To: design. Subject: spraying quadcopter for rental

A farm-machinery rental firm wants a battery quadcopter that sprays small and hillside fields which tractors can't reach. We plan 300 a year. Customers are briefly trained, overtighten things and lose loose parts. The machines travel in vans and are hosed down after every job.

What it must do:
- Carry 5 kg of liquid and spray a 4 m swath at 15 km/h, at 8 litres a hectare. One battery must empty the tank and keep a fifth of its charge.
- Take the firm's own packs: 44.4 V, 8 Ah, 138 x 168 x 60 mm, 2.7 kg, with a QS8 anti-spark plug. A pack must stay put in a tip-over, taken as 5 g upward.
- Weigh 6 kg without battery and liquid. Loaded hover may draw 1,900 W. For gusts, full thrust must reach 1.8 times the take-off weight.
- Stow within 700 x 700 x 650 mm.
- Stand loaded on a 20 degree slope.
- Stowing, changing the pack and taking the tank out for cleaning need no tools. The depot must be able to change a motor without soldering.
- Keep its electronics dry in spray mist and under a low-pressure hose. It needn't survive immersion.

Works cost should come to about 3,000 euros without the battery. At this volume there is little money for tooling, so each tool has to earn its place.

We are a light-alloy machining shop with a small plastics side. That side can't run carbon-filled compounds, and its moulds have no unscrewing cores.

Please come back with a layout, the load cases and an honest list of what you can't meet.

## Design

**What the field asks of the machine**

1. **Flow.** 4 m at 15 km/h covers 1,000 m² a minute. At 8 L/ha that is 0.8 L/min, so 5 L lasts 6.3 minutes.
2. **Weight.** I expect 6.9 kg for the machine, not 6. With 2.7 kg of battery and 5 kg of liquid it takes off at 14.6 kg, or 143 N, which is 36 N a rotor.
3. **Worst arm load.** I size for 74 N of thrust a rotor. At the fold, 243 mm inboard of the motor, that is 18 N m.

**Four rotors that leave room for the spray**

4. **A plus, not an X.** Nozzles under the two crosswise motors stand 930 mm apart. In an X of the same size they would be 658 mm apart, which makes a 4 m swath harder.
5. **607 mm propellers.** Neighbouring motors are 658 mm apart, which leaves 51 mm between tips. Ideal hover power is 256 W a rotor (36 N at 7.1 m/s through the disc). At 65% rotor and 85% drive efficiency the four need about 1,850 W. At 559 mm they would need about 2,010 W, over the limit of 1,900.
6. **Direct drive.** A bought 180 KV outrunner gives 1.5 N m continuously and 2.3 N m at peak. Hover needs about 1.1 N m at 3,400 rpm. At 4,900 rpm thrust rises with speed squared to 74 N and takes the whole 2.3 N m. Two 10 x 19 x 5 mm bearings carry the shaft.
7. **Folding blades.** With the arms folded, a rigid propeller would reach up to 524 mm from the centre. Carbon-filled nylon is ruled out, so the blades are PA6-GF30 with a 24 x 10 mm eye round a 7075 bush.

**Arms that a customer folds**

8. **Fold sideways.** Folding down would swing the nozzle drops, which reach 360 mm below the arm, into the tank. All four arms turn 130 degrees the same way round, on a 4 mm upright pin.
9. **A union nut as lock.** A toggle latch is quicker, but it loosens as it wears. The nut takes up wear, and it stays captive between hinge and rivet. About 4 N m by hand clamps with some 560 N. That alone resists 560 N x 18 mm = 10 N m, against 8.7 N m in hover. Above that the nut carries the rest in tension.
10. **Carbon only in the arms.** The 30 x 28 mm tubes save about 150 g over aluminium. At the outer root clamp they see 74 N x 388 mm / 639 mm³ = 45 MPa. Legs, skids and drop tubes are aluminium. It is cheaper, and it takes screws and knocks. Carbon legs and skids would save roughly 180 g.
11. **Clamps that forgive a heavy hand.** A 1 mm carbon wall is easily crushed. Root clamps and pods have heels outside their bolts, which meet once the tube is gripped.

**Tank, pack and legs as one stack**

12. **The pack sits in the tank's top.** On top of the frame it would raise the weight and block the satellite antenna. The seat is 142 x 172 mm. The pack lifts 23 mm to clear the rim, and there are 51 mm to the battery socket above.
13. **A captive strap.** 5 g on 2.7 kg is 132 N. A 25 mm strap rated at 500 N hangs by a sewn eye on one aluminium loop and cinches round another.
14. **Rotomoulded HDPE, 2 mm.** A blow mould costs too much for 300 tanks a year. Rotomoulding also takes in 21 threaded inserts, so nothing is welded on. As the tank shrinks their spacing scatters, so the pieces bolted on have 5.8 mm holes under flanged heads.
15. **A drawer on two pins.** Rails on the tank slide into braces between the legs and stop at a closed end. With the rails at that stop, a 5 mm ball-catch pin locks each side. Customers lose loose parts, so a 136 mm loop of nylon cord ties each pin to its brace. It reaches 60 mm, and the pin needs 26 to come out.
16. **Splayed legs.** The skids stand 566 mm apart, and their cushions bear to 255 mm fore and aft. Were all the weight as high as the canopy's top, 568 mm, a 20 degree slope would need 207 mm.

**Keeping liquid where it belongs**

17. **Low nozzles.** The tips hang 110 mm over the floor. The edge of a 110 degree fan falls 114 mm before it reaches the skid's cushion, so it passes underneath. Nozzles hung just below the pods would wet the skids.
18. **One 12 V diaphragm pump** on the tank's front, good for 2 L/min, feeds two 0.4 L/min nozzles with drip stops. Hoses are 12 mm at the pump, clamped on its barbs, and 6 mm on to the nozzles, in push-in fittings. A bleed valve on the tank clears air.
19. **A shut bay.** The distribution board and avionics lie between the upper plate and the canopy. A sponge seal round the plate, four strips in the well below, a gasketed battery socket, a split grommet and rubber bushes in the arms close it. A membrane lets the barometer breathe.
20. **Leads inside the arms.** Two power leads and a signal lead run through 18 mm hinge bores, which pass their plug. Folding takes about 12.5 mm x 2.27 rad = 28 mm of lead, and 42 mm of slack lies in the tubes.
21. **Plugged motors.** The motor's plug goes through a 14 x 16 mm slot in the pod to the speed controller potted below.

**Making 300 a year**

- Aluminium clamps, pods, hubs, braces and sockets: milled. Dies wouldn't pay. Shapes are kept to few set-ups.
- Hinges and lock nuts: turned, then milled.
- Rails and canopy posts: sawn from extruded section, then machined.
- Frame plates, shelf and pump plate: routed from 2 mm phenolic laminate.
- Blades: two moulds, 1,200 of each hand a year, with draft and a cored neck.
- Skid tees and cushions: moulded.
- Tank caps: moulded plain in PP, with threads chased on the lathe, as there are no unscrewing cores.
- Canopy: vacuum-formed ASA with 3 degrees of draft.
- Radar bracket, hose clips, tee hanger and hinge lugs: sintered PA12, no tool.
- Bought: motors, controllers, pump, nozzles, fittings, carbon tubes, pins and seals.

**Assembly and service**

1. Build each arm in a jig. Bond and rivet the tubes into the hinge halves, with the lock nut on before the outer rivet, fit the motor, draw the leads through, close the pod and add the root clamps.
2. Fit rails, loops with strap, caps and pump to the tank. A gauge holds the rails while their screws are tightened.
3. Screw leg sockets and arms to the lower plate, wedge in the well seals and close the upper plate.
4. Add legs, braces, radar bracket, tees and skids.
5. Lower the battery socket through the window, then fit board, shelf and avionics.
6. Slide in the tank and pin it. Crimp a loop of cord through each brace and its pin's ring. Connect hoses and pump plug, then fit drops and nozzles.
7. Check rotation, then fit canopy and balanced propellers.

To clean the tank, unplug battery and pump, release the riser and bleed hoses, pull two pins and slide it out to the rear. To change a motor, take off the propeller, open the pod, pull the plug and undo four screws.

**Check against the brief**

- 5 kg of liquid: met for room. The tank holds about 7.8 L to the brim and is marked at 5. Its mounting isn't yet shown to bear a hard landing; see the weak spots.
- Flow for 8 L/ha: met by the nozzles' rating, 2 x 0.4 L/min. Swath: to be tested.
- One battery a tank: to be tested. 80% of 8 Ah at 43 A is 8.9 minutes, against 6.3.
- The firm's packs: met for size, 138 x 168 mm in a seat of 142 x 172, and the socket is a QS8. Whether plug and leads can bend within the 51 mm above the pack must be tried with one before release.
- Pack at 5 g: to be tested. Strap and loops have ample margin (about 70 N a side, of 500, and 70 N x 34 mm / 4 / 12.5 mm³ = 48 MPa in the loop's bar, of 240), but the tank's rim is the weak link, at an estimated 13 MPa of 25.
- 6 kg empty: **missed**, at about 6.9 kg. Metal hinges, pods and legs are the price of hard use. Carbon legs and skids would only bring it down to about 6.7 kg, so a question to you: can the firm live with 6.9, plus whatever thicker blades and a stronger tank mounting add?
- 1,900 W: to be tested. 1,850 W for the rotors and about 40 W for pump, lamps and electronics leave almost no margin: 10 W, which some 50 g more weight uses up. Thicker blades and a stronger tank mounting may weigh more than that, so hover must be measured with both fitted. If it takes more than 1,900 W, weight must come off: carbon legs and skids would win back some 34 W.
- Thrust of 1.8 times the weight: to be tested; 4 x 74 / 143 = 2.07.
- Stowed size: met, at about 605 x 560 x 570 mm.
- 20 degree slope: met for tipping, 255 mm against 207. Whether the foam cushions slip on wet grass is to be tested.
- No tools for pack or tank: met. None for stowing either, but 4 N m on a 42 mm nut takes a firm grip: to be tested with wet gloves. No soldering for a motor: met.
- Mist and hose: to be tested.
- Overtightening: the clamps have their heels. For the lock nuts and tank caps, which customers turn themselves, it isn't shown; their threads must be worked out for a hard twist.
- Cost: not costed. Aluminium legs, the rotomoulded tank, plain-moulded caps and bought drives serve it. Parts, hours and each tool's share over 300 a year must still be added up against the 3,000 euros, to show which tools earn their place.

Weak spots: at full thrust the blade roots reach an estimated 47 MPa, and 57 at 5,500 rpm, the drives' top speed. Damp glass-filled nylon bears about 40 in fatigue, so the blades need a spin test before release. Before that, their eye and neck must be made higher, not wider, with hub and pivot screws to match, until even top speed stays below 40; the size is to be worked out, and the added weight eats into the 1,900 W. The pod clamps' grip on the tube depends on a 0.16 mm gap and needs a sample. A hard landing with a brim-full tank is not covered. Rails, braces, legs, skid tees and the tank's wall behind the rails must be worked out for it with 7.8 L aboard, and may come out heavier. The tank's caps have no tether, so a customer can lose them: that need is missed. Each cap needs a lanyard to the tank that lets it turn on its thread, and how to fasten that to the cap is to be worked out. Strainer and outlet filter are held only by the caps, so they too must be made captive.

**Blades and tank mounting: not ready to fly**

The model below still has the thin blade roots, the loose caps, and a tank mounting not worked out for a brim-full landing. Blades, the landing case and the cap lanyards all hold up release.

design.py (build123d, millimetres) builds the pieces and their assembly, and ends with product, the parts list, where each made piece names the folder of its shop programs. Its other words: bodies: what moves as one, the first standing still; joins: how the copies of a body hold; joints: a tree, each at 0 in the pose drawn; stops: copies that meet at the end of a range; cables: drawn only; order: each copy with the way it comes from, and how far; show: about six seconds of the product at work; carries: the load of its use; yearly: how many are made in a year; spec: the ratings, loads, sizes and flows of such a product; drives: what moves each axis; tools: tool points with their payload; balances: it walks, flies, swims or balances. Part 1 of 4:

FILE: design.py
"""Spraying quadcopter: four folding arms in a plus, a pinned tank, one pump and two drop nozzles. The pump end faces -y."""
from functools import cache
from math import acos, atan2, copysign, cos, degrees, hypot, radians, sin, tan

from build123d import *


UP, DOWN = (Align.CENTER, Align.CENTER, Align.MIN), (Align.CENTER, Align.CENTER, Align.MAX)
BOTH = (1, -1)
M3, M3_CLEAR, M4, M4_CLEAR, M6 = 3, 3.4, 4, 4.5, 6
PITCH = {3: 0.5, 4: 0.7, 6: 1}
TAPPING, TAPPING_PILOT = 2.9, 2.3
SLIT = 1.5
RIVET_D, RIVET_HOLE, RIVET_HEAD, RIVET_RIM, RIVET_CROWN, RIVET_BULB, RIVET_MANDREL = 3.2, 3.3, 6.7, 0.45, 1.3, 4.6, 2  # blind rivet 3.2 x 8
DOG_SCREW = {3: (2, 1, 4, 1.5), 4: (2.5, 1.25, 5, 2)}  # ISO 4028: the dog's diameter and length, the screw's length and its key

# Skeleton
ARM_Z, HINGE_R, MOTOR_R = 470, 222, 465
PIN_Y, FOLD = 12.5, 130
SKID_X, SKID_Z, LEG_Y, SPLAY = 283, 19, 47, 24.5
ROTOR_ANGLES = (90, 77, 89, 81)  # of each hub from its arm: right, rear, left, front

# Centre frame
PLATE_T = 2
CLAMP_H, CLAMP_W, CLAMP_T, CLAMP_GAP, CLAMP_RS = 19, 45, 8, 0.5, (33, 77)
HEEL_W, HEEL_RAMP, HEEL_GAP = 2, 1, 0.16  # outside the bolts the halves stop on each other
KEY_LEAN = 22  # the key screw stands beside the crown, where the cap bends least
CLAMP_BOLT_Y, CLAMP_SEAT, CLAMP_SEAT_D, CLAMP_SCREW_Y = 18.5, 9, 6, 12.5
GUARD_T, GUARD_W, SEAL_REACH, SEAL_H, WELL_SEAL, WELL_SQUEEZE = 0.8, 3, 4.6, 6, (10, 14), 1
DECK_Z, FLOOR_Z = ARM_Z + CLAMP_H + PLATE_T, ARM_Z - CLAMP_H - PLATE_T
UPPER_HALF, UPPER_CORNER, UPPER_R, WINDOW, WINDOW_R = 95, 47.5, 1, 46, 6
LOWER_OUTLINE = [(83, 24), (49, 24), (49, 53), (24, 53), (24, 83)]  # one quarter
GROMMET_AT, GROMMET_HOLE = (-42, -72), 12
GROMMET_LEADS = [(2, 1.5, 2), (2, -1.5, 2), (-2, 0, 2.5)]  # x, y and diameter of the pump's and radar's leads
BREATHER_AT, BREATHER_D, BREATHER_T = (42, -72), 12, 0.3
PLUG_L, PLUG_W, PLUG_H, PLUG_WALL, PLUG_PIN_D, BATTERY_X, BATTERY_LEAD_D = 36, 16, 16, 1.5, 8, 9, 6.3  # QS8: 8 mm contacts, 18 apart
PLUG_FLANGE, PLUG_SCREW, PLUG_COVER_H, PLUG_CUP_Z, PLUG_GASKET_T = (42, 32, 5), (12, 12.5), 13, 7, 1
PLUG_Z = FLOOR_Z + PLATE_T + 0.8 * PLUG_GASKET_T
POST_R, POST_W, POST_T, POST_H, POST_STEPS, POST_SCREW_Z = 89.5, 12, 8, 23, (5, 12), 470
POST_SCREW_R = POST_R + POST_T / 2
STACK_XY, BOARD_GAP, BOARD_SIDE, BOARD_T, SHELF_GAP = 30, 15, 70, 1.6, 15
BOARD_Z = DECK_Z + BOARD_GAP
SHELF_Z = BOARD_Z + BOARD_T + SHELF_GAP
SHELF_OUTLINE, SHELF_SLOT, SHELF_SLOT_Y = [(36, -36), (36, 46), (14, 74)], (50, 12), 39  # one half
BOARD_R, STACK_HOLE, FEED_X, FEED_Y, AUX_R, AUX_X, AUX_PITCH = 4, 3.2, 27, 16, 31, 17, 6  # wire places on the board
BATTERY_HOLE, STANDOFF_HOLE = 4.8, 10
FEED_PITCH, FEED_HOLE, FEED_TAB, FEED_TAB_SLOT, FEED_BODY = 7.2, 2.7, (6, 6.75), (1.7, 0.6), (-1.85, 7.65)  # XT60PW-F, from its pins toward its nose
ARM_PLUG, PHASE_PLUG, PHASE_SOCKET_L = (8.2, 15.5, 16), (12, 12, 8), 16  # XT60 over its shroud, MT60 over its grip
PLUG_NOSE, PLUG_SHELL, PLUG_GRIP = 7.5, 0.9, 0.02
PUMP_PLUG, PUMP_PLUG_AT, PUMP_LEAD_WAY = (6, 10, 24), (-76, -83, 412), (-0.6, 0, -0.8)  # XT30, mated
REGULATOR, REGULATOR_Y, REGULATOR_EAR_X = (47, 34, 24), -55.5, 28.5
CONTROLLER, POWER_MODULE, RECEIVER, UNIT_X, UNIT_Y = (56, 40, 15), (40, 28, 11), (40, 24, 10), 38, 66
SATELLITE_Y, SATELLITE_D, SATELLITE_H, MAST_H = 60, 56, 12, 24

# Canopy
CANOPY_Z, CANOPY_HALF, CANOPY_CORNER, CANOPY_DRAFT, CANOPY_WALL, CANOPY_R = 466, 101, 50, 3, 1.5, 2
SKIRT_H, SPINE_H, SPINE_NOSE, SPINE_HALF, SPINE_WIDE_Y, RAMP_TOP_Y, RAMP_R = 37, 102, 45, 60, -20, -24, 50
SHOULDER_EDGE_H, SHOULDER_SLOPE, SHOULDER_Y, SHOULDER_RAKE = 41, 31, -43, 40
NOTCH_D, WALL_OVER = 32, 0.1  # the formed wall runs a little thick at the rim

# Arms
TUBE_D, TUBE_WALL, INNER_FROM = 30, 1, 28
HARNESS, BUSH_R, BUSH_L = [(2.6, -2, 3.5), (-2.6, -2, 3.5), (0, 2.5, 2)], 38, 6  # y, z and diameter of plus, minus and signal
SLACK_H, SLACK_RS = 8.5, (range(75, 166, 30), range(275, 396, 30))  # the leads lie in waves, which give 42 mm to the fold
BRAID_D, BRAID_X = 10, (-32, 28)  # the sleeve over them at the fold
SOCKET_D, COLLAR_D, COLLAR_X, HINGE_ROOM = 34, 36, 13, 26
HINGE_BORE, MOUTH_D, MOUTH_Y = 18, 20, -1  # the bore passes an XT60 plug; its countersink stops short of the knuckle
FORK_L, FORK_SEAT, FORK_RIVET_X = 37, 27, -30
TONGUE_L, TONGUE_SEAT, ROOM_X = 60, 41, 7
THREAD_D, THREAD_PITCH, THREAD_X, RELIEF_W = 38, 2, (-11, -2), 3  # a stub trapezoidal thread on the fork
THREAD_ROOTS, THREAD_TIP, THREAD_PHASE = (36.2, 38.2), 0.8, (0.95, 0)  # its grooves in fork and sleeve, with 0.14 of end play
PIN_D, PIN_L, PIN_WALL, PIN_CHAMFER, PIN_SLOT = 4, 20, 0.8, 0.75, 0.48  # ISO 8752, 4.4 to 4.6 across before it is driven in
KNUCKLE_R, KNUCKLE_CLEAR, KNUCKLE_FILLET, LUG_T, LUG_PLAY = 4.5, 6.5, 2.2, 8, 0.1
ORING_X, ORING_ROOT_D, ORING_CORD, ORING_GROOVE = 16, 31.5, 1.5, 2
SLEEVE_D, SLEEVE_L, SLEEVE_BORE, SLEEVE_LIP, SLEEVE_TRAVEL, SLEEVE_THREAD_L = 42, 34, 36.4, 34.2, 28, 10
FLUTES, FLUTE_D, FLUTE_DEPTH, SLEEVE_BAND = 12, 6, 0.6, 6
BUTTON_HEAD = {3: (5.7, 1.65), 4: (7.6, 2.2)}
CAP_HEAD = {3: (5.5, 3), 4: (7, 4)}
HEAD_FLANGE = (9.4, 0.8)  # ISO 7380-2 M4
KEY = {3: 2, 4: 2.5}
TONGUE_RIVET_X = THREAD_X[0] + SLEEVE_L + SLEEVE_TRAVEL + RIVET_HEAD / 2  # its head stops the sleeve
RING_X, RING_W, RING_WALL, RING_LUG, RING_DROOP = -16.5, 7, 2.5, 36, 25
EAR_W, EAR_L, EAR_SCREW = 8, 6, 2.5
TRAP_W, TRAP_H, TRAP_WALL = 5.7, 2.4, 1.6  # for an M3 nut
LUG_BOLT_X = SOCKET_D / 2 + RING_WALL + EAR_SCREW
LABEL_R, LABEL_L, LABEL_W, LABEL_T = 372, 32, 27, 0.2

# Motor pods, about the motor's axis at the tube's height
POD_R, POD_TOP, POD_BOTTOM, POD_BLEND = 37, 9, 13, 25
NECK_L, NECK_R, NECK_FLAT, NECK_END, NECK_STEP, FLANGE_T = 90, 19.5, 18, -37, -44, 4
SEAT_END, SEAT_END_R, POD_TUBE_END = -39, 6, -45
GROOVE_R, GROOVE_W, GROOVE_PITCH, GROOVES, CROSS_GROOVES, STRIP_HALF = 17.5, 2.2, 3.6, 6, 2, 6
GROOVE_XS = [NECK_STEP - 3.5 - GROOVE_PITCH * n for n in range(GROOVES)]
BAY_W, POD_BOLT_XS, POD_BOLT_Y, POD_EAR_X, POD_EAR_Y, POD_RIVET_X = 6.6, (-83, -75), 20.5, -70, 24, -63
BAYS = [(x - BAY_W / 2, x + BAY_W / 2) for x in POD_BOLT_XS]
POD_HEEL_Y = POD_EAR_Y - 1.5  # outside the bolts the halves stop on each other, as the root clamps do
NOSE_X, NOSE_HALF, NOSE_CUT, NOSE_BEVEL, NOSE_SCREW = 47, 23, 6, 5, (35, 18.5)
NOSE_SEAT, NOSE_SEAT_D, NOSE_HOLE_TOP = 10.5, 6, 7.5
ROOM_R, ROOM_UP, ROOM_DOWN, WAY_HALF, POD_SLIT, POD_GASKET_T, POD_GASKET_END = 35, 6.5, 8.5, 9, 0.8, 1, -56
FIN_W, FIN_DEPTH, FIN_XS = 3, 3, (-30, -24, -18, -12, -6, 6, 12, 18, 24)
LAMP_W, LAMP_H, LAMP_BACK, LAMP_FLANGE_W, LAMP_WAY, LAMP_WAY_H = 30, 10.5, (38, 43), 36, 6, 8
ESC, ESC_X, ESC_Y, PHASE_X, PHASE_D, PHASE_YS = (44, 36, 8), -4, -3, 22, 3, (-4.4, 0, 4.4)
PHASE_SLOT, PHASE_SLOT_R = (14, 16), 3.5  # it passes the motor's plug
MOTOR_BOLT_R, MOTOR_SLOT = 16, (8, 16)

# Motors and propellers
BELL_D, BELL_Z, BELL_TOP, BELL_RIM, BELL_DOME_R, PROP_SEAT, PROP_SEAT_D = 70, 11, 38, 2, 23, 42, 30
STATOR_D, STATOR_H, STATOR_Z, STATOR_SLOTS, BASE_D, BASE_T, STEM_D, MAGNETS = 62, 15, 18, 24, 60, 5, 24, 28
SHAFT_D, BEARING_D, BEARING_W, BEARING_ZS, PILOT_H = 10, 19, 5, (12, 31), 3  # 6800 bearings
PIVOT_R, HUB_T, HUB_END_R, HUB_BOLT, HUB_CAP_T = 24, 4, 8, (5, 11), 3
EAR_T, EAR_D, BLOCK, BLOCK_R, CAP_SCREW_X = 6.5, 13, (23, 13), 3, 8
WASHER_BORE, WASHER_D, WASHER_T = 5.3, 15, 1.2
PIVOT_D, PIVOT_L, PIVOT_THREAD, PIVOT_PLAY, WAVE_D, WAVE_T, BUSH_D, BUSH_BORE = 5, 18, 4, 0.02, 15, 0.5, 13, 5.1
ROOT_R, ROOT_T, ROOT_L, ROOT_DRAFT, PROP_R = 12, 10, 9, 1, 303.5
BLADE_Z, HUB_H = PROP_SEAT + EAR_T + WASHER_T + ROOT_T / 2, EAR_T + 2 * WASHER_T + ROOT_T + WAVE_T
PIVOT_PILOT = PIVOT_L - (HUB_H - EAR_T) - HUB_CAP_T
EYE_R, CORE_W, CORE_R, CORE_L, CORE_FLOORS = 8, 14.5, 1, 32, (3, 3.2, 4.4, 5.2, 6)  # the neck is cored out from below
CAMBER, BLADE_SPANS = 0.04, (slice(0, 8), slice(7, 16), slice(15, 19))  # the rows of neck, span and winglet
# radius, leading edge y, trailing edge y, leading edge z, trailing edge z, thickness, thickness of the edges
BLADE_ROWS = [(PIVOT_R + ROOT_L, ROOT_R, -ROOT_R, 0, 0, ROOT_T, ROOT_T), (36, 12, -12.1, 0, -0.1, 9.5, 8.6),
              (42, 12.2, -13.4, 0.3, -1.1, 7.2, 5), (49, 13, -18.3, 1.5, -4.2, 5.2, 2.6), (58, 14.9, -26.9, 3.4, -8.7, 4.3, 1.3),
              (66, 16.8, -32.2, 4.7, -11.1, 4.3, 1), (73, 18.2, -33.1, 5.4, -11.5, 4.2, 0.9), (76, 18.6, -33.2, 5.6, -11.6, 4.2, 0.9),
              (92, 19.8, -32, 6, -10.8, 4, 0.9), (115, 19.8, -30, 5.9, -9, 3.8, 0.9), (145, 18.4, -27.4, 5.3, -6.6, 3.4, 0.9),
              (180, 16.4, -24.3, 4.4, -4.3, 3, 0.9), (215, 14.2, -21.2, 3.5, -2.7, 2.6, 0.9), (248, 12, -18.3, 2.7, -1.6, 2.2, 0.9),
              (272, 10.3, -16.2, 2.1, -1.1, 2, 0.9), (287, 9.3, -14.9, 1.7, -0.8, 1.8, 0.9), (295, 8.7, -14.2, 1.5, -0.1, 1.7, 1),
              (300, 8.2, -13.8, 1.5, 2.4, 1.7, 1.3), (PROP_R, 7.6, -13.5, 1.8, 6, 1.8, 1.5)]
CORNER = (PIVOT_R - BLOCK[0] / 2 + BLOCK_R, BLOCK[1] / 2 - BLOCK_R)
BLADE_FOLD = round(90 + degrees(acos((ROOT_R + BLOCK_R) / hypot(*CORNER)) - atan2(CORNER[1], CORNER[0])), 1)  # the root meets the hub's block

# Landing gear; s runs up a leg from the skid's axis
LEG_D, LEG_WALL, LEG_FROM, LEG_L, SKID_L, FIT = 18, 1, 10, 481, 520, 0.05
BARREL_D, BARREL_L, BARREL_WAY, WEB_L, SLIT_SAW_D, SLIT_SAW_AT = 23, 62, 16, 43, 32, (22, -51)
WEB_TOP_XS, WEB_BOTTOM_XS, WEB_HOLE_L, WEB_WINDOW = (-38, -28, -18), (-38, -27), 9, (27, 17)
LEG_TOP = (ARM_Z + CLAMP_H - SKID_Z) / cos(radians(SPLAY))
SOCKET_X = SKID_X - LEG_TOP * sin(radians(SPLAY))
TEE_L, TEE_H, TEE_SCREW_S, TEE_BORE, TEE_WAY, TEE_SLIT_S, TEE_DRAFT = 22, 40, 33, 18.1, 15, 17, 1
CUSHION_D, CUSHION_L, CUSHION_R, CUSHION_BORE, PLUG_HEAD = 38, 150, 7, 17.5, 2
BRACE_S, BRACE_H, BRACE_IN, BRACE_BACK, BRACE_BOSS, BRACE_BOSS_W = 324, 16, -22, -8, 6.5, 14
SLOT_FLARE, SLOT_FLARE_L, SLOT_END_R, STOP_WALL, TIP_PLAY = 2, 6, 2, 4, 1.2
LEAD_IN = 0.5
SLOT_H, SLOT_FLOOR, SLOT_PLAY, LOCK_D, LOCK_PLAY, LOCK_GRIP, LOCK_HOLE = 8, -13, 0.5, 5, 0.15, 20, 6
LANYARD_D, LANYARD_W, LANYARD_L, LANYARD_HOLE, LANYARD_AT = 1.5, 18, 40, 2, (2, -4.8)  # its hole lies ahead of the pin, which the tank pushes rearward
RADAR_RING_S, RADAR_X, RADAR_Z, RADAR, STRUT, BRACKET_WALL = (148, 172), (-205, -128), 143, (64, 64, 16), 6, 3
BRACKET_BOLT_X = LEG_D / 2 + FIT + BRACKET_WALL + EAR_SCREW
RADAR_THREAD_L, RADAR_LEAD_D, TIE_S, TIE_W, TIE_T = 8, 2.5, (270, 215), 2.5, 1

# Tank
TANK_OUTLINE = [(51, -175), (113, -104), (113, 84), (60, 135)]  # one half
TANK_HALF = TANK_OUTLINE[1][0]
TANK_TOP, TANK_WAIST, TANK_FLOOR, TANK_WALL, TANK_R, TANK_EDGE_R, TANK_BEVEL, FUNNEL = 348, 250, 160, 2, 6, 3, 7, 0.25
SEAT_W, SEAT_Y, SEAT_Z = 142, (-100, 72), 322
STRAP_YS, STRAP_W, STRAP_X, STRAP_Z = (-68, 40), 24, 98, 330
PUMP_WALL_Y, PUMP_PAD_W, PUMP_BAY_W, PUMP_BAY_Z = -84, 72, 80, 243
FILLER_R, FILLER_Z, FILLER_TILT, FILLER_D, FILLER_L, FILLER_BEND, KEEL_TILT, KEEL_L = 203, 367, 22, 78, 54, 55, 54, 222
KEEL_END_R, BRIDGE = 25, ((115, 170), (-26, 37), (285, 338))
SUMP_D, SUMP_Z, SUMP_MOUTH, FILLER_MOUTH = 44, 130, 34, 68
NECK_PITCH, NECK_TURNS, NECK_FROM, RIDGE_H, RIDGE_W, RIDGE_FLANK = 6, 1.5, -12, 2.2, 3, 15  # the caps' trapezoidal thread
RIDGE_PLAY, CAP_GROOVE_W, CAP_RELIEF = (0.4, 0.05), 2.4, (-1.5, -5.5)  # play across and along
RUN_OUT = 30  # the chamfer at the ends of an inside thread, from the face, so that its last turn ends blunt
CAP_D, CAP_H, CAP_T, CAP_SCALLOPS, CAP_RIB, CAP_DRAFT, VENT_D = 90, 20, 2.5, 12, 1.5, 1, 3
SUMP_CAP_D, SUMP_CAP_H, SUMP_CAP_T, SUMP_FLUTES, GASKET_T = 56, 24, 6, 10, 1.5
SIEVE_RIM, SIEVE_T = 2, 1  # strainer and filter hang by their rims, inside the gaskets
FILLER_GASKET, SUMP_GASKET = ((mouth + 2 * SIEVE_RIM + 1, neck + 2 * RIDGE_PLAY[0] + 0.4) for mouth, neck in ((FILLER_MOUTH, FILLER_D), (SUMP_MOUTH, SUMP_D)))
AIR_D, AIR_R = 1.6, 4  # air holes over the vent's umbrella
SQUEEZED = 0.8 * GASKET_T
PORT_D, PORT_PITCH = 13.16, 1.337  # G1/4
INSERT_WALL, INSERT_L, INSERT_FLOOR, INSERT_WAIST, INSERT_WAIST_Z, BOSS_WEB = 1.5, 8, 1, 0.6, (-2, -4.5), 9
INSERT_CLEAR = 5.8  # holes over the inserts, whose spacing scatters by 1.5 as the tank shrinks; flanged heads cover them
RAIL_SCREW_L, PUMP_SCREW_L = 8, 10
LEVELS, TICK, TICK_X = (262.5, 278.5, 294), (24, 0.5, 1.5), -25  # 3, 4 and 5 litres, engraved in the rear wall
RIM_INSERTS, SIDE_INSERTS = [(83, -18), (83, 16)], [(-43, 333), (16, 333)]
RAIL_L, RAIL_T, RAIL_Z, RAIL_NECK, RAIL_LUG_W, RAIL_LUG_H, RAIL_LUG_R = 100, 2, (302, 326), 4.5, 18, 6, 3
RAIL_SCREW_Y, RAIL_SCREW_Z = 42, 320
RAIL_FOOT, RAIL_FOOT_W, RAIL_FOOT_H, FOOT_SCREW_Y, RAIL_ROW_GAP = 270, 42, 29, 15, 44  # a foot behind the brace takes the lower screws
RAIL_NOSE, RAIL_NOSE_L, RAIL_TIP_NOSE = 2, 6, 3  # lead-ins at both ends of the tongue
STRIP, STRIP_X, STRIP_RIBS, STRIP_GROOVE = (40, 106, 1.5), 30, 6, (1.5, 0.5)
PACK_W, PACK_H = 138, 60  # the battery
WEBBING_W, WEBBING_T, SEWN_LAP, TAIL_LAP = 25, 1.5, 38, 100  # the strap, and how far its ends lie back over the battery
LOOP_W, LOOP_T, LOOP_EDGE_R, LOOP_FOOT_D, LOOP_GAP, LOOP_SCREW_L = 12, 2.5, 1, 8, 3.5, 12  # the strap's loops, on the rim's inserts
BLEED_AT, BLEED_H, BLEED_STUD_L, BLEED_BORE = (88, -38), 12, 5, 3

# Pump, plumbing and nozzles
PUMP_Y, PUMP_D, PUMP_TOP, HEAD, HEAD_Z, PORT_Z, PORT_Y, PUMP_SCREW_X, PUMP_SCREW_ZS = -112, 48, 240, (42, 46, 46), 138, 151, -118, 29, (176, 222)
PUMP_PLATE, HEAD_BOSS_H, HEAD_SCREW_L = (70, 70), 1, 8
HEAD_SCREWS = [*((x, HEAD_Z + z) for x in (-17, 17) for z in (5, 23, 42)), (1, HEAD_Z + 6)]
BIG_HOSE, SMALL_HOSE = (12, 8), (6, 4)
ELBOW_Z, ELBOW_REACH = 108, 26
REDUCER_GAP, REDUCER_L, REDUCER_RISE, LEG_TEE_LEAN = 8, 46, 12, 13
LEG_TEE_AT, ARM_TEE_AT, TEE_REACH, TEE_BODY, TEE_GRIP, TEE_HOLE = (158, -72, TANK_TOP + BLEED_H), (132, -15, 440), 19, 13, 12, 9
HANGER_XS = (-7, 7)
CLIP_RS, CLIP_DROP, CLIP_WALL = (323, -323, -170), 31, 2
CLIP_BOLT_X, HANGER_BOLT_X = (TUBE_D / 2 + wall + EAR_SCREW for wall in (CLIP_WALL, RING_WALL))
MOUNT_D, MOUNT_L, MOUNT_FLANGE, MOUNT_SEAT, MOUNT_WAY, MOUNT_SCREW_Y = 21, 58, (36, 4), 40, 15, 14
DROP_D, DROP_L, DROP_SLOT, DROP_SLOT_S = 16, 258, (8, 26), 54
DROP_TOP = -POD_BOTTOM - MOUNT_L + MOUNT_SEAT
NOZZLE_H, NOZZLE_CAP_H, TIP_H, NOZZLE_SCREW_Z = 42, 23, 28.5, 10
SPIGOT_L, SPIGOT_THREAD_L, NOZZLE_PORT_L = 22, 4.5, 7
FITTING_HEX, FITTING_D, FITTING_H, FITTING_STUD, FITTING_GRIP, FITTING_BORE = 12, 11.8, 19, 5, 17, 3


def facing(at, way):
    """A place whose z looks that way."""
    return Location(Plane(origin=at, z_dir=way))


def slanted(angle):
    return Vector(cos(radians(angle)), sin(radians(angle)))


def mirrored(half):
    """An outline from its +x half."""
    return [*half, *((-x, y) for x, y in reversed(half))]


def octagon(half, corner):
    return mirrored([(corner, -half), (half, -corner), (half, corner), (corner, half)])


def turned(points, axis=Axis.Z):
    """A body of revolution from (radius, place along the axis) points."""
    with BuildPart() as body:
        with BuildSketch(Plane.XZ):
            Polygon(*(points if axis == Axis.Z else [(s, r) for r, s in points]), align=None)
        revolve(axis=axis)
    return body.part


def bar(a, b, d):
    """A round bar from a to b."""
    way = Vector(b) - Vector(a)
    return Solid.make_cylinder(d / 2, way.length, Plane(origin=a, z_dir=way))


def block(xs, ys, zs):
    return Solid.make_box(*(abs(b - a) for a, b in (xs, ys, zs)), Plane((min(xs), min(ys), min(zs))))


def thread_form(root, crest, crest_w, start, turns, pitch=NECK_PITCH):
    """Turns of a trapezoidal ridge or groove about z, from the radius root to its narrow end at crest."""
    half = crest_w / 2 + abs(crest - root) * tan(radians(RIDGE_FLANK))
    with BuildPart() as thread:
        with BuildSketch(Plane.XZ):
            Polygon(*[(root, start - half), (crest, start - crest_w / 2), (crest, start + crest_w / 2), (root, start + half)][::1 if crest > root else -1],
                    align=None)
        sweep(path=Helix(pitch, turns * pitch, crest, center=(0, 0, start), mode=Mode.PRIVATE), is_frenet=True)
    return thread.part


def run_out(bore, r):
    """How long the chamfer is that takes an inside thread from its bore's radius out to r."""
    return (r - bore) * tan(radians(RUN_OUT))


def thread_relief(bore, r, span):
    """The groove that an inside thread runs into, about z; its flank at the span's second end is chamfered."""
    far, near = span
    crest = near + copysign(run_out(bore, r), near - far)
    return turned([(0, far), (r, far), (r, near), (bore, crest), (0, crest)])


def tube(d, wall, length):
    with BuildPart() as piece:
        with BuildSketch():
            Circle(d / 2)
            Circle(d / 2 - wall, mode=Mode.SUBTRACT)
        extrude(amount=length)
    return piece.part


def ring(bore, outside, t):
    return tube(outside, (outside - bore) / 2, t)


# ---------------------------------------------------------------- standard parts


@cache
def make_screw(kind, d, length):
    with BuildPart() as screw:
        across, high = (CAP_HEAD if kind == "ISO4762" else BUTTON_HEAD)[d]
        head = ([(across / 2, high - 0.3), (across / 2 - 0.3, high)] if kind == "ISO4762" else
                [(across / 2, 0.25), (0.42 * across, 0.55 * high), (0.25 * across, high)])
        add(turned([(0, -length), (d / 2 - 0.35, -length), (d / 2, 0.35 - length), (d / 2, 0), (across / 2, 0), *head, (0, high)]))
        with BuildSketch(Plane.XY.offset(high)):
            RegularPolygon((KEY[d] + 0.5 * (kind == "ISO4762")) / 2, 6, major_radius=False)
        extrude(amount=-0.55 * high, mode=Mode.SUBTRACT)
    return screw.part


@cache
def make_flanged_screw(length):
    with BuildPart() as screw:
        add(make_screw("ISO7380", M4, length))
        Cylinder(HEAD_FLANGE[0] / 2, HEAD_FLANGE[1], align=UP)
    return screw.part


@cache
def make_tapping_screw(length):
    with BuildPart() as screw:
        add(turned([(0, -length), (0.3, -length), (TAPPING / 2, 2.3 - length), (TAPPING / 2, 0), (2.75, 0), (2.75, 1.4), (1.8, 2.4), (0, 2.4)]))
        with Locations((0, 0, 2.4)):
            Box(2.8, 0.7, 2.4, mode=Mode.SUBTRACT)
            Box(0.7, 2.8, 2.4, mode=Mode.SUBTRACT)
    return screw.part


def make_lock_nut():
    with BuildPart() as nut:
        with BuildSketch():
            RegularPolygon(2.75, 6, major_radius=False)
        extrude(amount=2.4)
        Cylinder(2.6, 4, align=UP)
        Cylinder(M3 / 2, 4, align=UP, mode=Mode.SUBTRACT)
    return nut.part


def make_standoff(length, stud=0):
    with BuildPart() as post:
        with BuildSketch():
            RegularPolygon(2.75, 6, major_radius=False)
        extrude(amount=length)
        if stud:
            Cylinder(M3 / 2, stud, align=DOWN)
        with Locations((0, 0, length)):
            Cylinder(M3 / 2, STANDOFF_HOLE if stud else length, align=DOWN, mode=Mode.SUBTRACT)
    return post.part


def make_dog_screw(d):
    """Its shoulder seats on z = 0."""
    dog_d, dog_l, length, key = DOG_SCREW[d]
    top = length - dog_l
    with BuildPart() as screw:
        add(turned([(0, -dog_l), (dog_d / 2 - 0.3, -dog_l), (dog_d / 2, 0.3 - dog_l), (dog_d / 2, 0), (d / 2, 0), (d / 2, top), (0, top)]))
        with BuildSketch(Plane.XY.offset(top)):
            RegularPolygon(key / 2, 6, major_radius=False)
        extrude(amount=-key, mode=Mode.SUBTRACT)
    return screw.part


def make_rivet(seat):
    """Drawn set, with the stub of its mandrel, through a socket's wall and an arm tube. Its head lies on z = 0, seat from the tube's axis."""
    r, grip = RIVET_D / 2, seat - TUBE_D / 2 + TUBE_WALL
    return turned([(0, 0.4), (RIVET_MANDREL / 2, 0.4), (RIVET_MANDREL / 2, RIVET_CROWN), (0.32 * RIVET_HEAD, RIVET_CROWN - 0.25), (RIVET_HEAD / 2, RIVET_RIM),
                   (RIVET_HEAD / 2, 0), (r, 0), (r, -grip - 0.1), (RIVET_BULB / 2, -grip - 0.5), (RIVET_BULB / 2, -grip - r), (r, -grip - RIVET_D),
                   (0, -grip - RIVET_D)])


def make_grommet():
    """It is slit to each hole, and closes on the leads in the plate; the slits are left out"""
    neck, lip = GROMMET_HOLE / 2, GROMMET_HOLE / 2 + 2
    with BuildPart() as grommet:
        add(turned([(0, 2), (lip, 2), (lip, 0), (neck, 0), (neck, -PLATE_T), (lip, -PLATE_T), (lip, -PLATE_T - 2), (0, -PLATE_T - 2)]))
        add([bar((x, y, 2), (x, y, -PLATE_T - 2), d) for x, y, d in GROMMET_LEADS], mode=Mode.SUBTRACT)
    return grommet.part


def make_cable_clamp():
    """A split rubber bush in the arm's root: the tube squeezes it onto the three leads, so that folding doesn't pull at the board."""
    with BuildPart() as bush:
        with BuildSketch(Plane.YZ):
            Circle(TUBE_D / 2 - TUBE_WALL + 0.4)
            for y, z, d in HARNESS:
                with Locations((y, z)):
                    Circle(d / 2, mode=Mode.SUBTRACT)
        extrude(amount=BUSH_L)
        chamfer(bush.edges().filter_by(GeomType.CIRCLE).group_by(SortBy.RADIUS)[-1], 1)
    return bush.part


@cache
def insert_blank(d):
    """A moulded-in insert from its face inward: the hexagon keeps it from turning, and the wall closes into its waist."""
    with BuildPart() as blank:
        with BuildSketch():
            RegularPolygon(d / 2 + INSERT_WALL, 6, major_radius=False)
        extrude(amount=-INSERT_L)
        with BuildSketch(Plane.XY.offset(INSERT_WAIST_Z[0])):
            Circle(2 * d)
            Circle(d / 2 + INSERT_WALL - INSERT_WAIST, mode=Mode.SUBTRACT)
        extrude(amount=INSERT_WAIST_Z[1] - INSERT_WAIST_Z[0], mode=Mode.SUBTRACT)
    return blank.part


def make_insert():
    with BuildPart() as insert:
        add(insert_blank(M4))
        Cylinder(M4 / 2, INSERT_L - INSERT_FLOOR, align=DOWN, mode=Mode.SUBTRACT)
    return insert.part


def make_port_insert():
    with BuildPart() as insert:
        add(insert_blank(M6))
        Cylinder(M6 / 2, INSERT_L, align=DOWN, mode=Mode.SUBTRACT)
    return insert.part


def pinch_ring(bore, wall, width, ear=EAR_SCREW + TRAP_W / 2 + TRAP_WALL):
    """A slit ring about z whose ear, along +x, takes a bolt from +y and a lock nut between two walls."""
    outside = bore / 2 + wall
    with BuildPart() as clip:
        with BuildSketch():
            Circle(outside)
            with Locations(((outside + ear) / 2, 0)):
                RectangleRounded(outside + ear, EAR_W, 1.5)
            with Locations((outside + EAR_SCREW, -EAR_W / 2)):
                Rectangle(TRAP_W + 2 * TRAP_WALL, 2 * TRAP_H)
                Rectangle(TRAP_W, TRAP_H, align=(Align.CENTER, Align.MAX), mode=Mode.SUBTRACT)
            Circle(bore / 2, mode=Mode.SUBTRACT)
            Rectangle(2 * outside + ear, SLIT, align=(Align.MIN, Align.CENTER), mode=Mode.SUBTRACT)
        extrude(amount=width / 2, both=True)
        add(pinch_hole(outside + EAR_SCREW), mode=Mode.SUBTRACT)
    return clip.part


def pinch_hole(x, z=0, grip=M3_CLEAR):
    return [bar((x, 0, z), (x, EAR_W, z), M3_CLEAR), bar((x, 0, z), (x, -EAR_W, z), grip)]


def pinch_place(x, z=0):
    return facing((x, EAR_W / 2, z), (0, 1, 0))


def nut_place(x, z=0):
    """The nut lies with a flat toward the ring."""
    return Location(Plane((x, -EAR_W / 2, z), x_dir=(0, 0, 1), z_dir=(0, -1, 0)))


# ---------------------------------------------------------------- centre frame

QUARTERS = [Rot(0, 0, 90 * k) for k in range(4)]
CORNERS = [(1, 1), (-1, 1), (-1, -1), (1, -1)]
CLAMP_SCREWS, CLAMP_BOLTS = ([tuple((q * Pos(r, side * y)).position)[:2] for q in QUARTERS for r in CLAMP_RS for side in BOTH]
                             for y in (CLAMP_SCREW_Y, CLAMP_BOLT_Y))
WEB_TOP_SCREWS = [(i * (SOCKET_X + x), j * LEG_Y) for i, j in CORNERS for x in WEB_TOP_XS]
WEB_BOTTOM_SCREWS = [(i * (SOCKET_X + x), j * LEG_Y) for i, j in CORNERS for x in WEB_BOTTOM_XS]
POST_SCREWS = [tuple(slanted(45 + 90 * k) * POST_SCREW_R)[:2] for k in range(4)]
STACK_SCREWS = [(i * STACK_XY, j * STACK_XY) for i, j in CORNERS]
REGULATOR_SCREWS = [(side * REGULATOR_EAR_X, REGULATOR_Y - 6) for side in BOTH]
PLUG_SCREWS = [(i * PLUG_SCREW[0], j * PLUG_SCREW[1]) for i, j in CORNERS]
PUMP_SCREWS = [(side * PUMP_SCREW_X, z) for side in BOTH for z in PUMP_SCREW_ZS]


def deck_outline(grow=0.0):
    with BuildSketch() as outline:
        Polygon(*octagon(UPPER_HALF + grow, UPPER_CORNER + grow * tan(radians(22.5))), align=None)
        fillet(outline.vertices(), UPPER_R + max(grow, 0))
    return outline.sketch


def plug_opening():
    with BuildSketch() as opening:
        RectangleRounded(PLUG_L + 1, PLUG_W + 1, 3.5)
    return opening.sketch


def make_upper_plate():
    """The floor of the electronics bay."""
    with BuildPart() as plate:
        with BuildSketch():
            add(deck_outline())
            RectangleRounded(WINDOW, WINDOW, WINDOW_R, mode=Mode.SUBTRACT)
            with Locations(GROMMET_AT):
                Circle(GROMMET_HOLE / 2, mode=Mode.SUBTRACT)
            with Locations(*CLAMP_SCREWS, *WEB_TOP_SCREWS, *POST_SCREWS, *STACK_SCREWS, *REGULATOR_SCREWS, BREATHER_AT):
                Circle(M3_CLEAR / 2, mode=Mode.SUBTRACT)
        extrude(amount=PLATE_T)
    return plate.part


def make_edge_guard():
    """A rubber channel round the window, where the leads go down."""
    with BuildPart() as guard:
        for reach, z, high in ((0, -GUARD_T, PLATE_T + 2 * GUARD_T), (GUARD_W, -GUARD_T, GUARD_T), (GUARD_W, PLATE_T, GUARD_T)):
            with BuildSketch(Plane.XY.offset(z)):
                RectangleRounded(WINDOW + 2 * reach, WINDOW + 2 * reach, WINDOW_R + reach)
                RectangleRounded(WINDOW - 2 * GUARD_T, WINDOW - 2 * GUARD_T, WINDOW_R - GUARD_T, mode=Mode.SUBTRACT)
            extrude(amount=high)
    return guard.part


def make_deck_seal():
    """A channel round the upper plate, whose sponge nose the canopy's skirt squeezes by 30%."""
    with BuildPart() as seal:
        extrude(deck_outline(SEAL_REACH).translate((0, 0, PLATE_T / 2)), amount=SEAL_H / 2, both=True)
        fillet(seal.edges().filter_by(Axis.Z, reverse=True), SEAL_H / 2 - 0.5)
        extrude(deck_outline(-GUARD_W), amount=SEAL_H, both=True, mode=Mode.SUBTRACT)
        extrude(deck_outline(), amount=PLATE_T, mode=Mode.SUBTRACT)
    return seal.part


def make_well_seal():
    """Four of them shut the well under the window: each is wedged between the edges of two inner clamps, which squeeze it by a third."""
    with BuildPart() as seal:
        with Locations(((CLAMP_RS[0] - CLAMP_T / 2 + CLAMP_W / 2) * cos(radians(45)), 0)):
            Box(*WELL_SEAL, 2 * CLAMP_H + 2 * WELL_SQUEEZE)
    return seal.part


def make_breather():
    """A membrane over a hole in the deck lets the barometer breathe."""
    with BuildPart() as breather:
        Cylinder(BREATHER_D / 2, BREATHER_T, align=UP)
    return breather.part


def make_lower_plate():
    """A key reaches every clamp bolt through it."""
    with BuildPart() as plate:
        with BuildSketch() as outline:
            Polygon(*mirrored([*((x, -y) for x, y in reversed(LOWER_OUTLINE)), *LOWER_OUTLINE]), align=None)
            fillet(outline.vertices(), 4)
            add(plug_opening(), mode=Mode.SUBTRACT)
            with Locations(*CLAMP_SCREWS, *CLAMP_BOLTS, *WEB_BOTTOM_SCREWS, *PLUG_SCREWS):
                Circle(M3_CLEAR / 2, mode=Mode.SUBTRACT)
        extrude(amount=PLATE_T)
    return plate.part


def make_shelf():
    with BuildPart() as shelf:
        with BuildSketch() as outline:
            Polygon(*mirrored(SHELF_OUTLINE), align=None)
            fillet(outline.vertices(), 6)
            with Locations((0, SHELF_SLOT_Y)):
                SlotOverall(*SHELF_SLOT, mode=Mode.SUBTRACT)
            with Locations(*STACK_SCREWS):
                Circle(M3_CLEAR / 2, mode=Mode.SUBTRACT)
        extrude(amount=PLATE_T)
    return shelf.part


def clamp_outline():
    side = CLAMP_W / 2
    with BuildSketch() as outline:
        Polygon(*mirrored([(side - HEEL_W - HEEL_RAMP, CLAMP_GAP / 2), (side - HEEL_W, HEEL_GAP / 2), (side, HEEL_GAP / 2), (side, CLAMP_H)]), align=None)
        fillet([v for v in outline.vertices() if abs(v.X) > side - 0.01], 0.5)
        Circle(TUBE_D / 2, mode=Mode.SUBTRACT)
    return outline.sketch


def clamp_half(holes):
    """Half of a tube clamp; the tube lies along z, the plate at +y. Each hole (x, y, d) runs from y up to the plate."""
    with BuildPart() as clamp:
        extrude(clamp_outline(), amount=CLAMP_T / 2, both=True)
        add([bar((side * x, y, 0), (side * x, CLAMP_H, 0), d) for x, y, d in [(CLAMP_SCREW_Y, 0, M3), *holes] for side in BOTH], mode=Mode.SUBTRACT)
    return clamp.part


def make_root_clamp():
    """The lower half takes the heads of both bolts. At 0.7 N m each grips the tube with 1200 N; at 1500 N the heels meet, and take the rest."""
    return clamp_half([(CLAMP_BOLT_Y, 0, M3_CLEAR), (CLAMP_BOLT_Y, CLAMP_SEAT, CLAMP_SEAT_D)])


def make_root_cap():
    """The upper half takes their threads. The outer clamp's, which bears the lift, has a whole crown, 4 x 8, at 120 MPa."""
    return clamp_half([(CLAMP_BOLT_Y, 0, M3)])


KEY_HOLE, KEY_DEPTH = facing(slanted(90 + KEY_LEAN) * CLAMP_H / cos(radians(KEY_LEAN)), slanted(90 + KEY_LEAN)), 9


def make_key_cap():
    """The inner clamp's, which the lift unloads. Its screw's dog stands in a plain hole of the tube, and sets the arm's length and the motor's tilt."""
    with BuildPart() as cap:
        add(make_root_cap())
        add(KEY_HOLE * bar((0, 0, 1), (0, 0, -KEY_DEPTH), M3), mode=Mode.SUBTRACT)
    return cap.part


def canopy_inside(z):
    """How far the inside of a corner wall lies from the middle."""
    return (CANOPY_HALF + CANOPY_CORNER) * cos(radians(45)) - CANOPY_WALL - (z - CANOPY_Z) * tan(radians(CANOPY_DRAFT))


POST_TOP = DECK_Z - PLATE_T
POST_OUTLINE = [(POST_R, 0), (POST_R, -POST_STEPS[1]), (POST_R + POST_T, -POST_H),
                *((canopy_inside(POST_TOP - drop), -drop) for drop in (POST_H, POST_STEPS[1])), (POST_R + POST_T, -POST_STEPS[0]), (POST_R + POST_T, 0)]


def make_canopy_post():
    """It is cranked out under the deck's seal."""
    with BuildPart() as post:
        with BuildSketch(Plane.XZ):
            Polygon(*((r - POST_SCREW_R, z) for r, z in POST_OUTLINE), align=None)
        extrude(amount=POST_W / 2, both=True)
        add([place * bar((0, 0, 0), (0, 0, -depth), M3) for place, depth in post_holes()], mode=Mode.SUBTRACT)
    return post.part


def post_holes():
    return [(Pos(), 9), (Pos(-POST_SCREW_R, 0, -POST_TOP) * canopy_screw_place(), 17)]


def canopy_screw_place():
    return facing((canopy_inside(POST_SCREW_Z) + CANOPY_WALL + WALL_OVER, 0, POST_SCREW_Z), (cos(radians(CANOPY_DRAFT)), 0, sin(radians(CANOPY_DRAFT))))


@cache
def canopy_body(inset=0.0, below=0.0):
    """Skirt, spine and shoulders as one solid, standing on z = 0 or reaching that far below."""
    lean = tan(radians(CANOPY_DRAFT))
    front = -CANOPY_HALF + SKIRT_H * lean
    side = CANOPY_HALF - SHOULDER_EDGE_H * lean

    def drafted(points):
        with BuildPart() as prism:
            with BuildSketch(Plane.XY.offset(-10)):
                Polygon(*points, align=None)
                offset(amount=10 * lean - inset, kind=Kind.INTERSECTION)
            extrude(amount=SPINE_H + 20, taper=CANOPY_DRAFT)
        return prism.part

    def under(at, way):
        return Plane(origin=Vector(at) - Vector(way).normalized() * inset, z_dir=way)

    with BuildPart() as spine:
        with BuildSketch(Plane.YZ) as profile:
            rise = (SPINE_H - SKIRT_H) / (RAMP_TOP_Y - front)
            Polygon((front - 20, -30), (130, -30), (130, SPINE_H), (RAMP_TOP_Y, SPINE_H), (front - 20, SKIRT_H - 20 * rise), align=None)
            fillet(profile.vertices().group_by(Axis.Y)[-1].sort_by(Axis.X)[0], RAMP_R)
            if inset:
                offset(amount=-inset, kind=Kind.INTERSECTION)
        extrude(amount=CANOPY_HALF, both=True)
        add(drafted(mirrored([(SPINE_NOSE, -CANOPY_HALF - 9), (SPINE_HALF, SPINE_WIDE_Y), (SPINE_HALF, CANOPY_HALF + 9)])), mode=Mode.INTERSECT)
    with BuildPart() as shoulder:
        add(block((CANOPY_CORNER - 5, 120), (-120, 120), (-10, SPINE_H)))
        split(bisect_by=under((side, 0, SHOULDER_EDGE_H), (sin(radians(SHOULDER_SLOPE)), 0, cos(radians(SHOULDER_SLOPE)))), keep=Keep.BOTTOM)
        split(bisect_by=under((0, SHOULDER_Y, SKIRT_H), (0, -sin(radians(SHOULDER_RAKE)), cos(radians(SHOULDER_RAKE)))), keep=Keep.BOTTOM)
    with BuildPart() as body:
        add(block((-120, 120), (-120, 120), (-10, SKIRT_H - inset)))
        add([spine.part, shoulder.part, shoulder.part.mirror(Plane.YZ)])
        add(drafted(octagon(CANOPY_HALF, CANOPY_CORNER)), mode=Mode.INTERSECT)
        creases = [e for e in body.edges() if e.bounding_box().max.Z > 0 and e.length < 1e3
                   and not (abs(e.center().X) < 1 and e.center().Z > SPINE_H - 20 and e.center().Y < 50)]
        fillet(creases, CANOPY_R - inset)
        split(bisect_by=Plane.XY.offset(-below))
    return body.part


def canopy_shell():
    with BuildPart() as shell:
        add(canopy_body())
        add(canopy_body(CANOPY_WALL, 5), mode=Mode.SUBTRACT)
    return shell.part

def make_canopy():
    with BuildPart() as canopy:
        add(canopy_shell())
        with BuildSketch(Plane.YZ, Plane.XZ):
            with Locations((0, ARM_Z - CANOPY_Z)):
                Circle(NOTCH_D / 2)
        extrude(amount=CANOPY_HALF + 5, both=True, mode=Mode.SUBTRACT)
        add([Pos(0, 0, -CANOPY_Z) * q * Rot(0, 0, 45) * canopy_screw_place() * bar((0, 0, -4), (0, 0, 2), M3_CLEAR) for q in QUARTERS], mode=Mode.SUBTRACT)
    return canopy.part


# ---------------------------------------------------------------- electrics


def make_board():
    with BuildPart() as board:
        with BuildSketch():
            RectangleRounded(BOARD_SIDE, BOARD_SIDE, BOARD_R)
            with Locations(*STACK_SCREWS):
                Circle(STACK_HOLE / 2, mode=Mode.SUBTRACT)
            with GridLocations(2 * FEED_X, 2 * FEED_Y, 2, 2), GridLocations(0, FEED_PITCH, 1, 2):
                Circle(FEED_HOLE / 2, mode=Mode.SUBTRACT)
            with GridLocations(2 * (FEED_X + FEED_TAB[0]), 2 * FEED_Y, 2, 2), GridLocations(0, 2 * FEED_TAB[1], 1, 2):
                SlotOverall(*FEED_TAB_SLOT, mode=Mode.SUBTRACT)
            with GridLocations(2 * BATTERY_X, 0, 2, 1):
                Circle(BATTERY_HOLE / 2, mode=Mode.SUBTRACT)
        extrude(amount=BOARD_T)
    return board.part


def unit_case(size, sockets=()):
    """A potted unit standing on z = 0, with keyed sockets (x, y, z, width, depth) let into its sides."""
    with BuildPart() as case:
        with BuildSketch():
            RectangleRounded(*size[:2], 3)
        extrude(amount=size[2])
        chamfer(case.edges().group_by(Axis.Z)[-1], 1)
        for x, y, z, width, depth in sockets:
            with Locations((x, y, z)):
                Box(width, depth, 4, mode=Mode.SUBTRACT)
    return case.part


CONTROLLER_PORTS = [-21 + 6 * k for k in range(8)]


def make_controller():
    return unit_case(CONTROLLER, [*((x, CONTROLLER[1] / 2, 10, 4.5, 6) for x in CONTROLLER_PORTS), (-CONTROLLER[0] / 2, 0, 10, 6, 8)])


def make_power_module():
    return unit_case(POWER_MODULE, [(-POWER_MODULE[0] / 2, 0, 6, 6, 8)])


def make_receiver():
    return unit_case(RECEIVER, [(RECEIVER[0] / 2, 0, 5, 6, 8)])


def make_regulator():
    with BuildPart() as unit:
        add(unit_case(REGULATOR))
        with BuildSketch():
            with Locations((0, REGULATOR_SCREWS[0][1] - REGULATOR_Y)):
                SlotOverall(2 * REGULATOR_EAR_X + 9, 9)
                with GridLocations(2 * REGULATOR_EAR_X, 0, 2, 1):
                    Circle(M3_CLEAR / 2, mode=Mode.SUBTRACT)
        extrude(amount=2)
    return unit.part


def make_satellite_unit():
    top = MAST_H + SATELLITE_H
    return turned([(0, 0), (12, 0), (12, 3), (4, 5), (4, MAST_H), (SATELLITE_D / 2, MAST_H), (SATELLITE_D / 2, top - 4), (SATELLITE_D / 2 - 5, top), (0, top)])


def keyed_body(size, z0, z1, inset=0.0):
    """A length of a connector's shell along z; two bevelled corners key it."""
    with BuildPart() as body:
        with BuildSketch(Plane.XY.offset(z0)) as section:
            Rectangle(size[0] - 2 * inset, size[1] - 2 * inset)
            chamfer(section.vertices().group_by(Axis.Y)[0], size[0] / 3 - 0.6 * inset)
        extrude(amount=z1 - z0)
    return body.part


def keyed_socket(size, length):
    """Its mouth lies on z = 0 and looks up."""
    with BuildPart() as socket:
        add(keyed_body(size, -length, 0))
        add(keyed_body(size, -PLUG_NOSE - 0.5, 0, PLUG_SHELL), mode=Mode.SUBTRACT)
    return socket.part


def keyed_plug(size):
    with BuildPart() as plug:
        add([keyed_body(size, 0, size[2]), keyed_body(size, -PLUG_NOSE, 0, PLUG_SHELL - PLUG_GRIP)])
    return plug.part


def make_arm_socket():
    """It lies on the board with its +x side, held by two pins and two tabs; its nose stands on z = 0 and looks over the board's edge."""
    under, pins, (tab_w, tab_t) = ARM_PLUG[0] / 2 + BOARD_T + 1, -FEED_BODY[1], (FEED_TAB_SLOT[0] - 0.5, FEED_TAB_SLOT[1] - 0.2)
    with BuildPart() as socket:
        Box(*ARM_PLUG[:2], FEED_BODY[1] - FEED_BODY[0], align=DOWN)
        add(keyed_body(ARM_PLUG, 0, PLUG_NOSE, PLUG_SHELL - PLUG_GRIP))
        add([bar((0, side * FEED_PITCH / 2, pins), (under, side * FEED_PITCH / 2, pins), FEED_HOLE - 0.3) for side in BOTH])
        with Locations(*((under / 2, side * FEED_TAB[1], pins + FEED_TAB[0]) for side in BOTH)):
            Box(under, tab_t, tab_w)
    return socket.part


def make_arm_plug():
    """Its shroud goes over the socket's nose."""
    return keyed_socket(ARM_PLUG, ARM_PLUG[2]).mirror(Plane.XY)


def make_phase_plug():
    return keyed_plug(PHASE_PLUG)


def make_pump_plug():
    return keyed_body(PUMP_PLUG, -PUMP_PLUG[2], 0)


def plug_flange(hole):
    with BuildSketch() as flange:
        RectangleRounded(*PLUG_FLANGE[:2], 5)
        with Locations(*PLUG_SCREWS):
            Circle(hole / 2, mode=Mode.SUBTRACT)
    return flange.sketch


def make_battery_socket():
    """Anti-spark socket; its flange lies on z = 0, its mouth looks down, and its cover closes round the leads over the solder cups."""
    with BuildPart() as socket:
        extrude(plug_flange(M3), amount=PLUG_FLANGE[2])
        with BuildSketch(Plane.XY.offset(-PLUG_H)):
            RectangleRounded(PLUG_L, PLUG_W, 3)
        extrude(amount=PLUG_H + PLUG_COVER_H)
        chamfer(socket.edges().group_by(Axis.Z)[-1], 2)
        with BuildSketch(Plane.XY.offset(-PLUG_H)) as mouth:
            Rectangle(PLUG_L - 2 * PLUG_WALL, PLUG_W - 2 * PLUG_WALL)
            chamfer(mouth.vertices().group_by(Axis.X)[0], 3)
        extrude(amount=PLUG_H, mode=Mode.SUBTRACT)
        with GridLocations(2 * BATTERY_X, 0, 2, 1):
            Cylinder(PLUG_PIN_D / 2, PLUG_H - 3, align=DOWN)
        add([bar((side * BATTERY_X, 0, PLUG_CUP_Z), (side * BATTERY_X, 0, PLUG_COVER_H), BATTERY_LEAD_D) for side in BOTH], mode=Mode.SUBTRACT)
    return socket.part


def make_socket_gasket():
    with BuildPart() as gasket:
        with BuildSketch():
            add(plug_flange(M3_CLEAR))
            add(plug_opening(), mode=Mode.SUBTRACT)
        extrude(amount=PLUG_GASKET_T)
    return gasket.part


# ---------------------------------------------------------------- arm hinges, along x from the butting faces

KNUCKLE_END, TUBE_SEAT_R = KNUCKLE_R + 0.5, TUBE_D / 2 + FIT
FORK_OUTSIDE = [(SOCKET_D / 2 - 0.5, -FORK_L), (SOCKET_D / 2, 0.5 - FORK_L), (SOCKET_D / 2, THREAD_X[0] - 1),
                (COLLAR_D / 2, THREAD_X[0] - 1), (THREAD_D / 2, THREAD_X[0]), (THREAD_D / 2, THREAD_X[1]),
                (COLLAR_D / 2, THREAD_X[1] + 1.8), (COLLAR_D / 2, KNUCKLE_END)]
FORK_INSIDE = [(TUBE_SEAT_R + 0.5, -FORK_L), (TUBE_SEAT_R, 0.5 - FORK_L), (TUBE_SEAT_R, FORK_SEAT - FORK_L), (HINGE_BORE / 2 + 1, FORK_SEAT - FORK_L),
               (HINGE_BORE / 2, FORK_SEAT - FORK_L + 1), (HINGE_BORE / 2, KNUCKLE_END)]


def collar_cone(d):
    """The point at that diameter on the 45 degree cone behind the tongue's collar."""
    return d / 2, COLLAR_X + (COLLAR_D - d) / 2


TONGUE_OUTSIDE = [(SOCKET_D / 2 - 0.5, TONGUE_L), (SOCKET_D / 2, TONGUE_L - 0.5), collar_cone(SOCKET_D), collar_cone(COLLAR_D), (COLLAR_D / 2, -KNUCKLE_END)]
TONGUE_INSIDE = [(TUBE_SEAT_R + 0.5, TONGUE_L), (TUBE_SEAT_R, TONGUE_L - 0.5), (TUBE_SEAT_R, TONGUE_L - TONGUE_SEAT),
                 (HINGE_ROOM / 2, TONGUE_L - TONGUE_SEAT), (HINGE_ROOM / 2, ROOM_X + (HINGE_ROOM - HINGE_BORE) / 2),
                 (HINGE_BORE / 2, ROOM_X), (HINGE_BORE / 2, -KNUCKLE_END)]
ORING_SPAN = (ORING_X - ORING_GROOVE / 2, ORING_X + ORING_GROOVE / 2)


def knuckle_outline(way, reach=90):
    """A hinge half seen along the pin: butting face, knuckle, and the face that stops the fold. way is 1 for the tongue, -1 for the fork."""
    stop = Vector(way * sin(radians(FOLD / 2)), cos(radians(FOLD / 2))) * 20
    with BuildSketch() as outline:
        with Locations((0, PIN_Y)):
            Polygon(*[(0, 0), (0, -PIN_Y - 22), (way * reach, -PIN_Y - 22), (way * reach, stop.Y), (stop.X, stop.Y)][::way], align=None)
            Circle(KNUCKLE_R)
        fillet([v for v in outline.vertices() if abs(hypot(v.X, v.Y - PIN_Y) - KNUCKLE_R) < 0.01 and way * v.X > -0.01], KNUCKLE_FILLET)
    return outline.sketch


FORK_SLOT = Pos(0, PIN_Y) * Rot(0, 0, 90 - FOLD / 2)  # x looks out of the slot between the fork's ears


def hinge_mouth(way):
    """The countersink that the leads run over; way as for the knuckle."""
    return Pos(0, MOUTH_Y) * turned([(0, way * MOUTH_D / 2), (MOUTH_D / 2, 0), (MOUTH_D / 2, -way * KNUCKLE_END), (0, -way * KNUCKLE_END)], Axis.X)


SLEEVE_SEAT = Pos(THREAD_X[0], 0) * Rot(0, 90, 0)


def make_hinge_fork():
    with BuildPart() as fork:
        add(turned([*FORK_OUTSIDE, *reversed(FORK_INSIDE)], Axis.X))
        for n in range(-2, 6):
            add(SLEEVE_SEAT * thread_form(THREAD_D / 2 + 0.3, THREAD_ROOTS[0] / 2, THREAD_TIP, THREAD_PHASE[0] + n * THREAD_PITCH, 1, THREAD_PITCH),
                mode=Mode.SUBTRACT)
        extrude(knuckle_outline(-1), amount=COLLAR_D, both=True, mode=Mode.INTERSECT)
        add(FORK_SLOT * block((-KNUCKLE_CLEAR, 20), (-30, 30), (-LUG_T / 2, LUG_T / 2)), mode=Mode.SUBTRACT)
        add([bar((0, PIN_Y, side * PIN_L / 2), (0, PIN_Y, side * COLLAR_D), 2 * KNUCKLE_CLEAR) for side in BOTH], mode=Mode.SUBTRACT)
        add([bar((0, PIN_Y, -PIN_L), (0, PIN_Y, PIN_L), PIN_D), bar((FORK_RIVET_X, 0, 0), (FORK_RIVET_X, 0, SOCKET_D), RIVET_HOLE), hinge_mouth(-1)],
            mode=Mode.SUBTRACT)
    return fork.part


def make_hinge_tongue():
    with BuildPart() as tongue:
        add(turned([*TONGUE_OUTSIDE, *reversed(TONGUE_INSIDE)], Axis.X))
        add(turned([*((ORING_ROOT_D / 2, x) for x in ORING_SPAN), *((COLLAR_D, x) for x in reversed(ORING_SPAN))], Axis.X), mode=Mode.SUBTRACT)
        extrude(knuckle_outline(1), amount=COLLAR_D, both=True, mode=Mode.INTERSECT)
        add([bar((0, PIN_Y, side * (LUG_T - LUG_PLAY) / 2), (0, PIN_Y, side * COLLAR_D), 2 * KNUCKLE_CLEAR) for side in BOTH], mode=Mode.SUBTRACT)
        add([bar((0, PIN_Y, -PIN_L), (0, PIN_Y, PIN_L), PIN_D), bar((TONGUE_RIVET_X, 0, 0), (TONGUE_RIVET_X, 0, SOCKET_D), RIVET_HOLE), hinge_mouth(1)],
            mode=Mode.SUBTRACT)
    return tongue.part


SLEEVE_WAIST, RELIEF_D, RELIEF_SPAN = SLEEVE_D / 2 - 0.7, THREAD_D + 0.5, (SLEEVE_THREAD_L + RELIEF_W, SLEEVE_THREAD_L)
SLEEVE_OUTSIDE = [(SLEEVE_WAIST - 0.3, 0), (SLEEVE_WAIST, 0.3), (SLEEVE_WAIST, SLEEVE_BAND), (SLEEVE_D / 2, SLEEVE_BAND + 0.7),
                  (SLEEVE_D / 2, SLEEVE_L - 1), (SLEEVE_D / 2 - 1, SLEEVE_L)]
SLEEVE_SHOULDER = [(r, x - THREAD_X[0]) for r, x in (collar_cone(SLEEVE_BORE), collar_cone(SLEEVE_LIP))]
SLEEVE_INSIDE = [(RELIEF_D / 2, 0), (SLEEVE_BORE / 2, (RELIEF_D - SLEEVE_BORE) / 2), *SLEEVE_SHOULDER, (SLEEVE_LIP / 2, SLEEVE_L)]
FLUTE_R = SLEEVE_D / 2 + FLUTE_D / 2 - FLUTE_DEPTH


def make_lock_sleeve():
    """A union nut: screwed onto the fork, its shoulder centres on the cone behind the tongue's collar and draws the butting faces shut,
    with 560 N at 4 N m. Its lip rides onto the friction ring in the last turn and a half only."""
    with BuildPart() as sleeve:
        add(turned([*SLEEVE_OUTSIDE, *reversed(SLEEVE_INSIDE)]))
        add(thread_relief(SLEEVE_BORE / 2, RELIEF_D / 2, RELIEF_SPAN), mode=Mode.SUBTRACT)
        for n, turns in (*((n, 1) for n in range(-1, 5)), (5, 0.5)):
            add(thread_form(SLEEVE_BORE / 2 - 0.3, THREAD_ROOTS[1] / 2, THREAD_TIP, THREAD_PHASE[1] + n * THREAD_PITCH, turns, THREAD_PITCH),
                mode=Mode.SUBTRACT)
        with PolarLocations(FLUTE_R, FLUTES):
            Cylinder(FLUTE_D / 2, SLEEVE_L, align=UP, mode=Mode.SUBTRACT)
    return sleeve.part
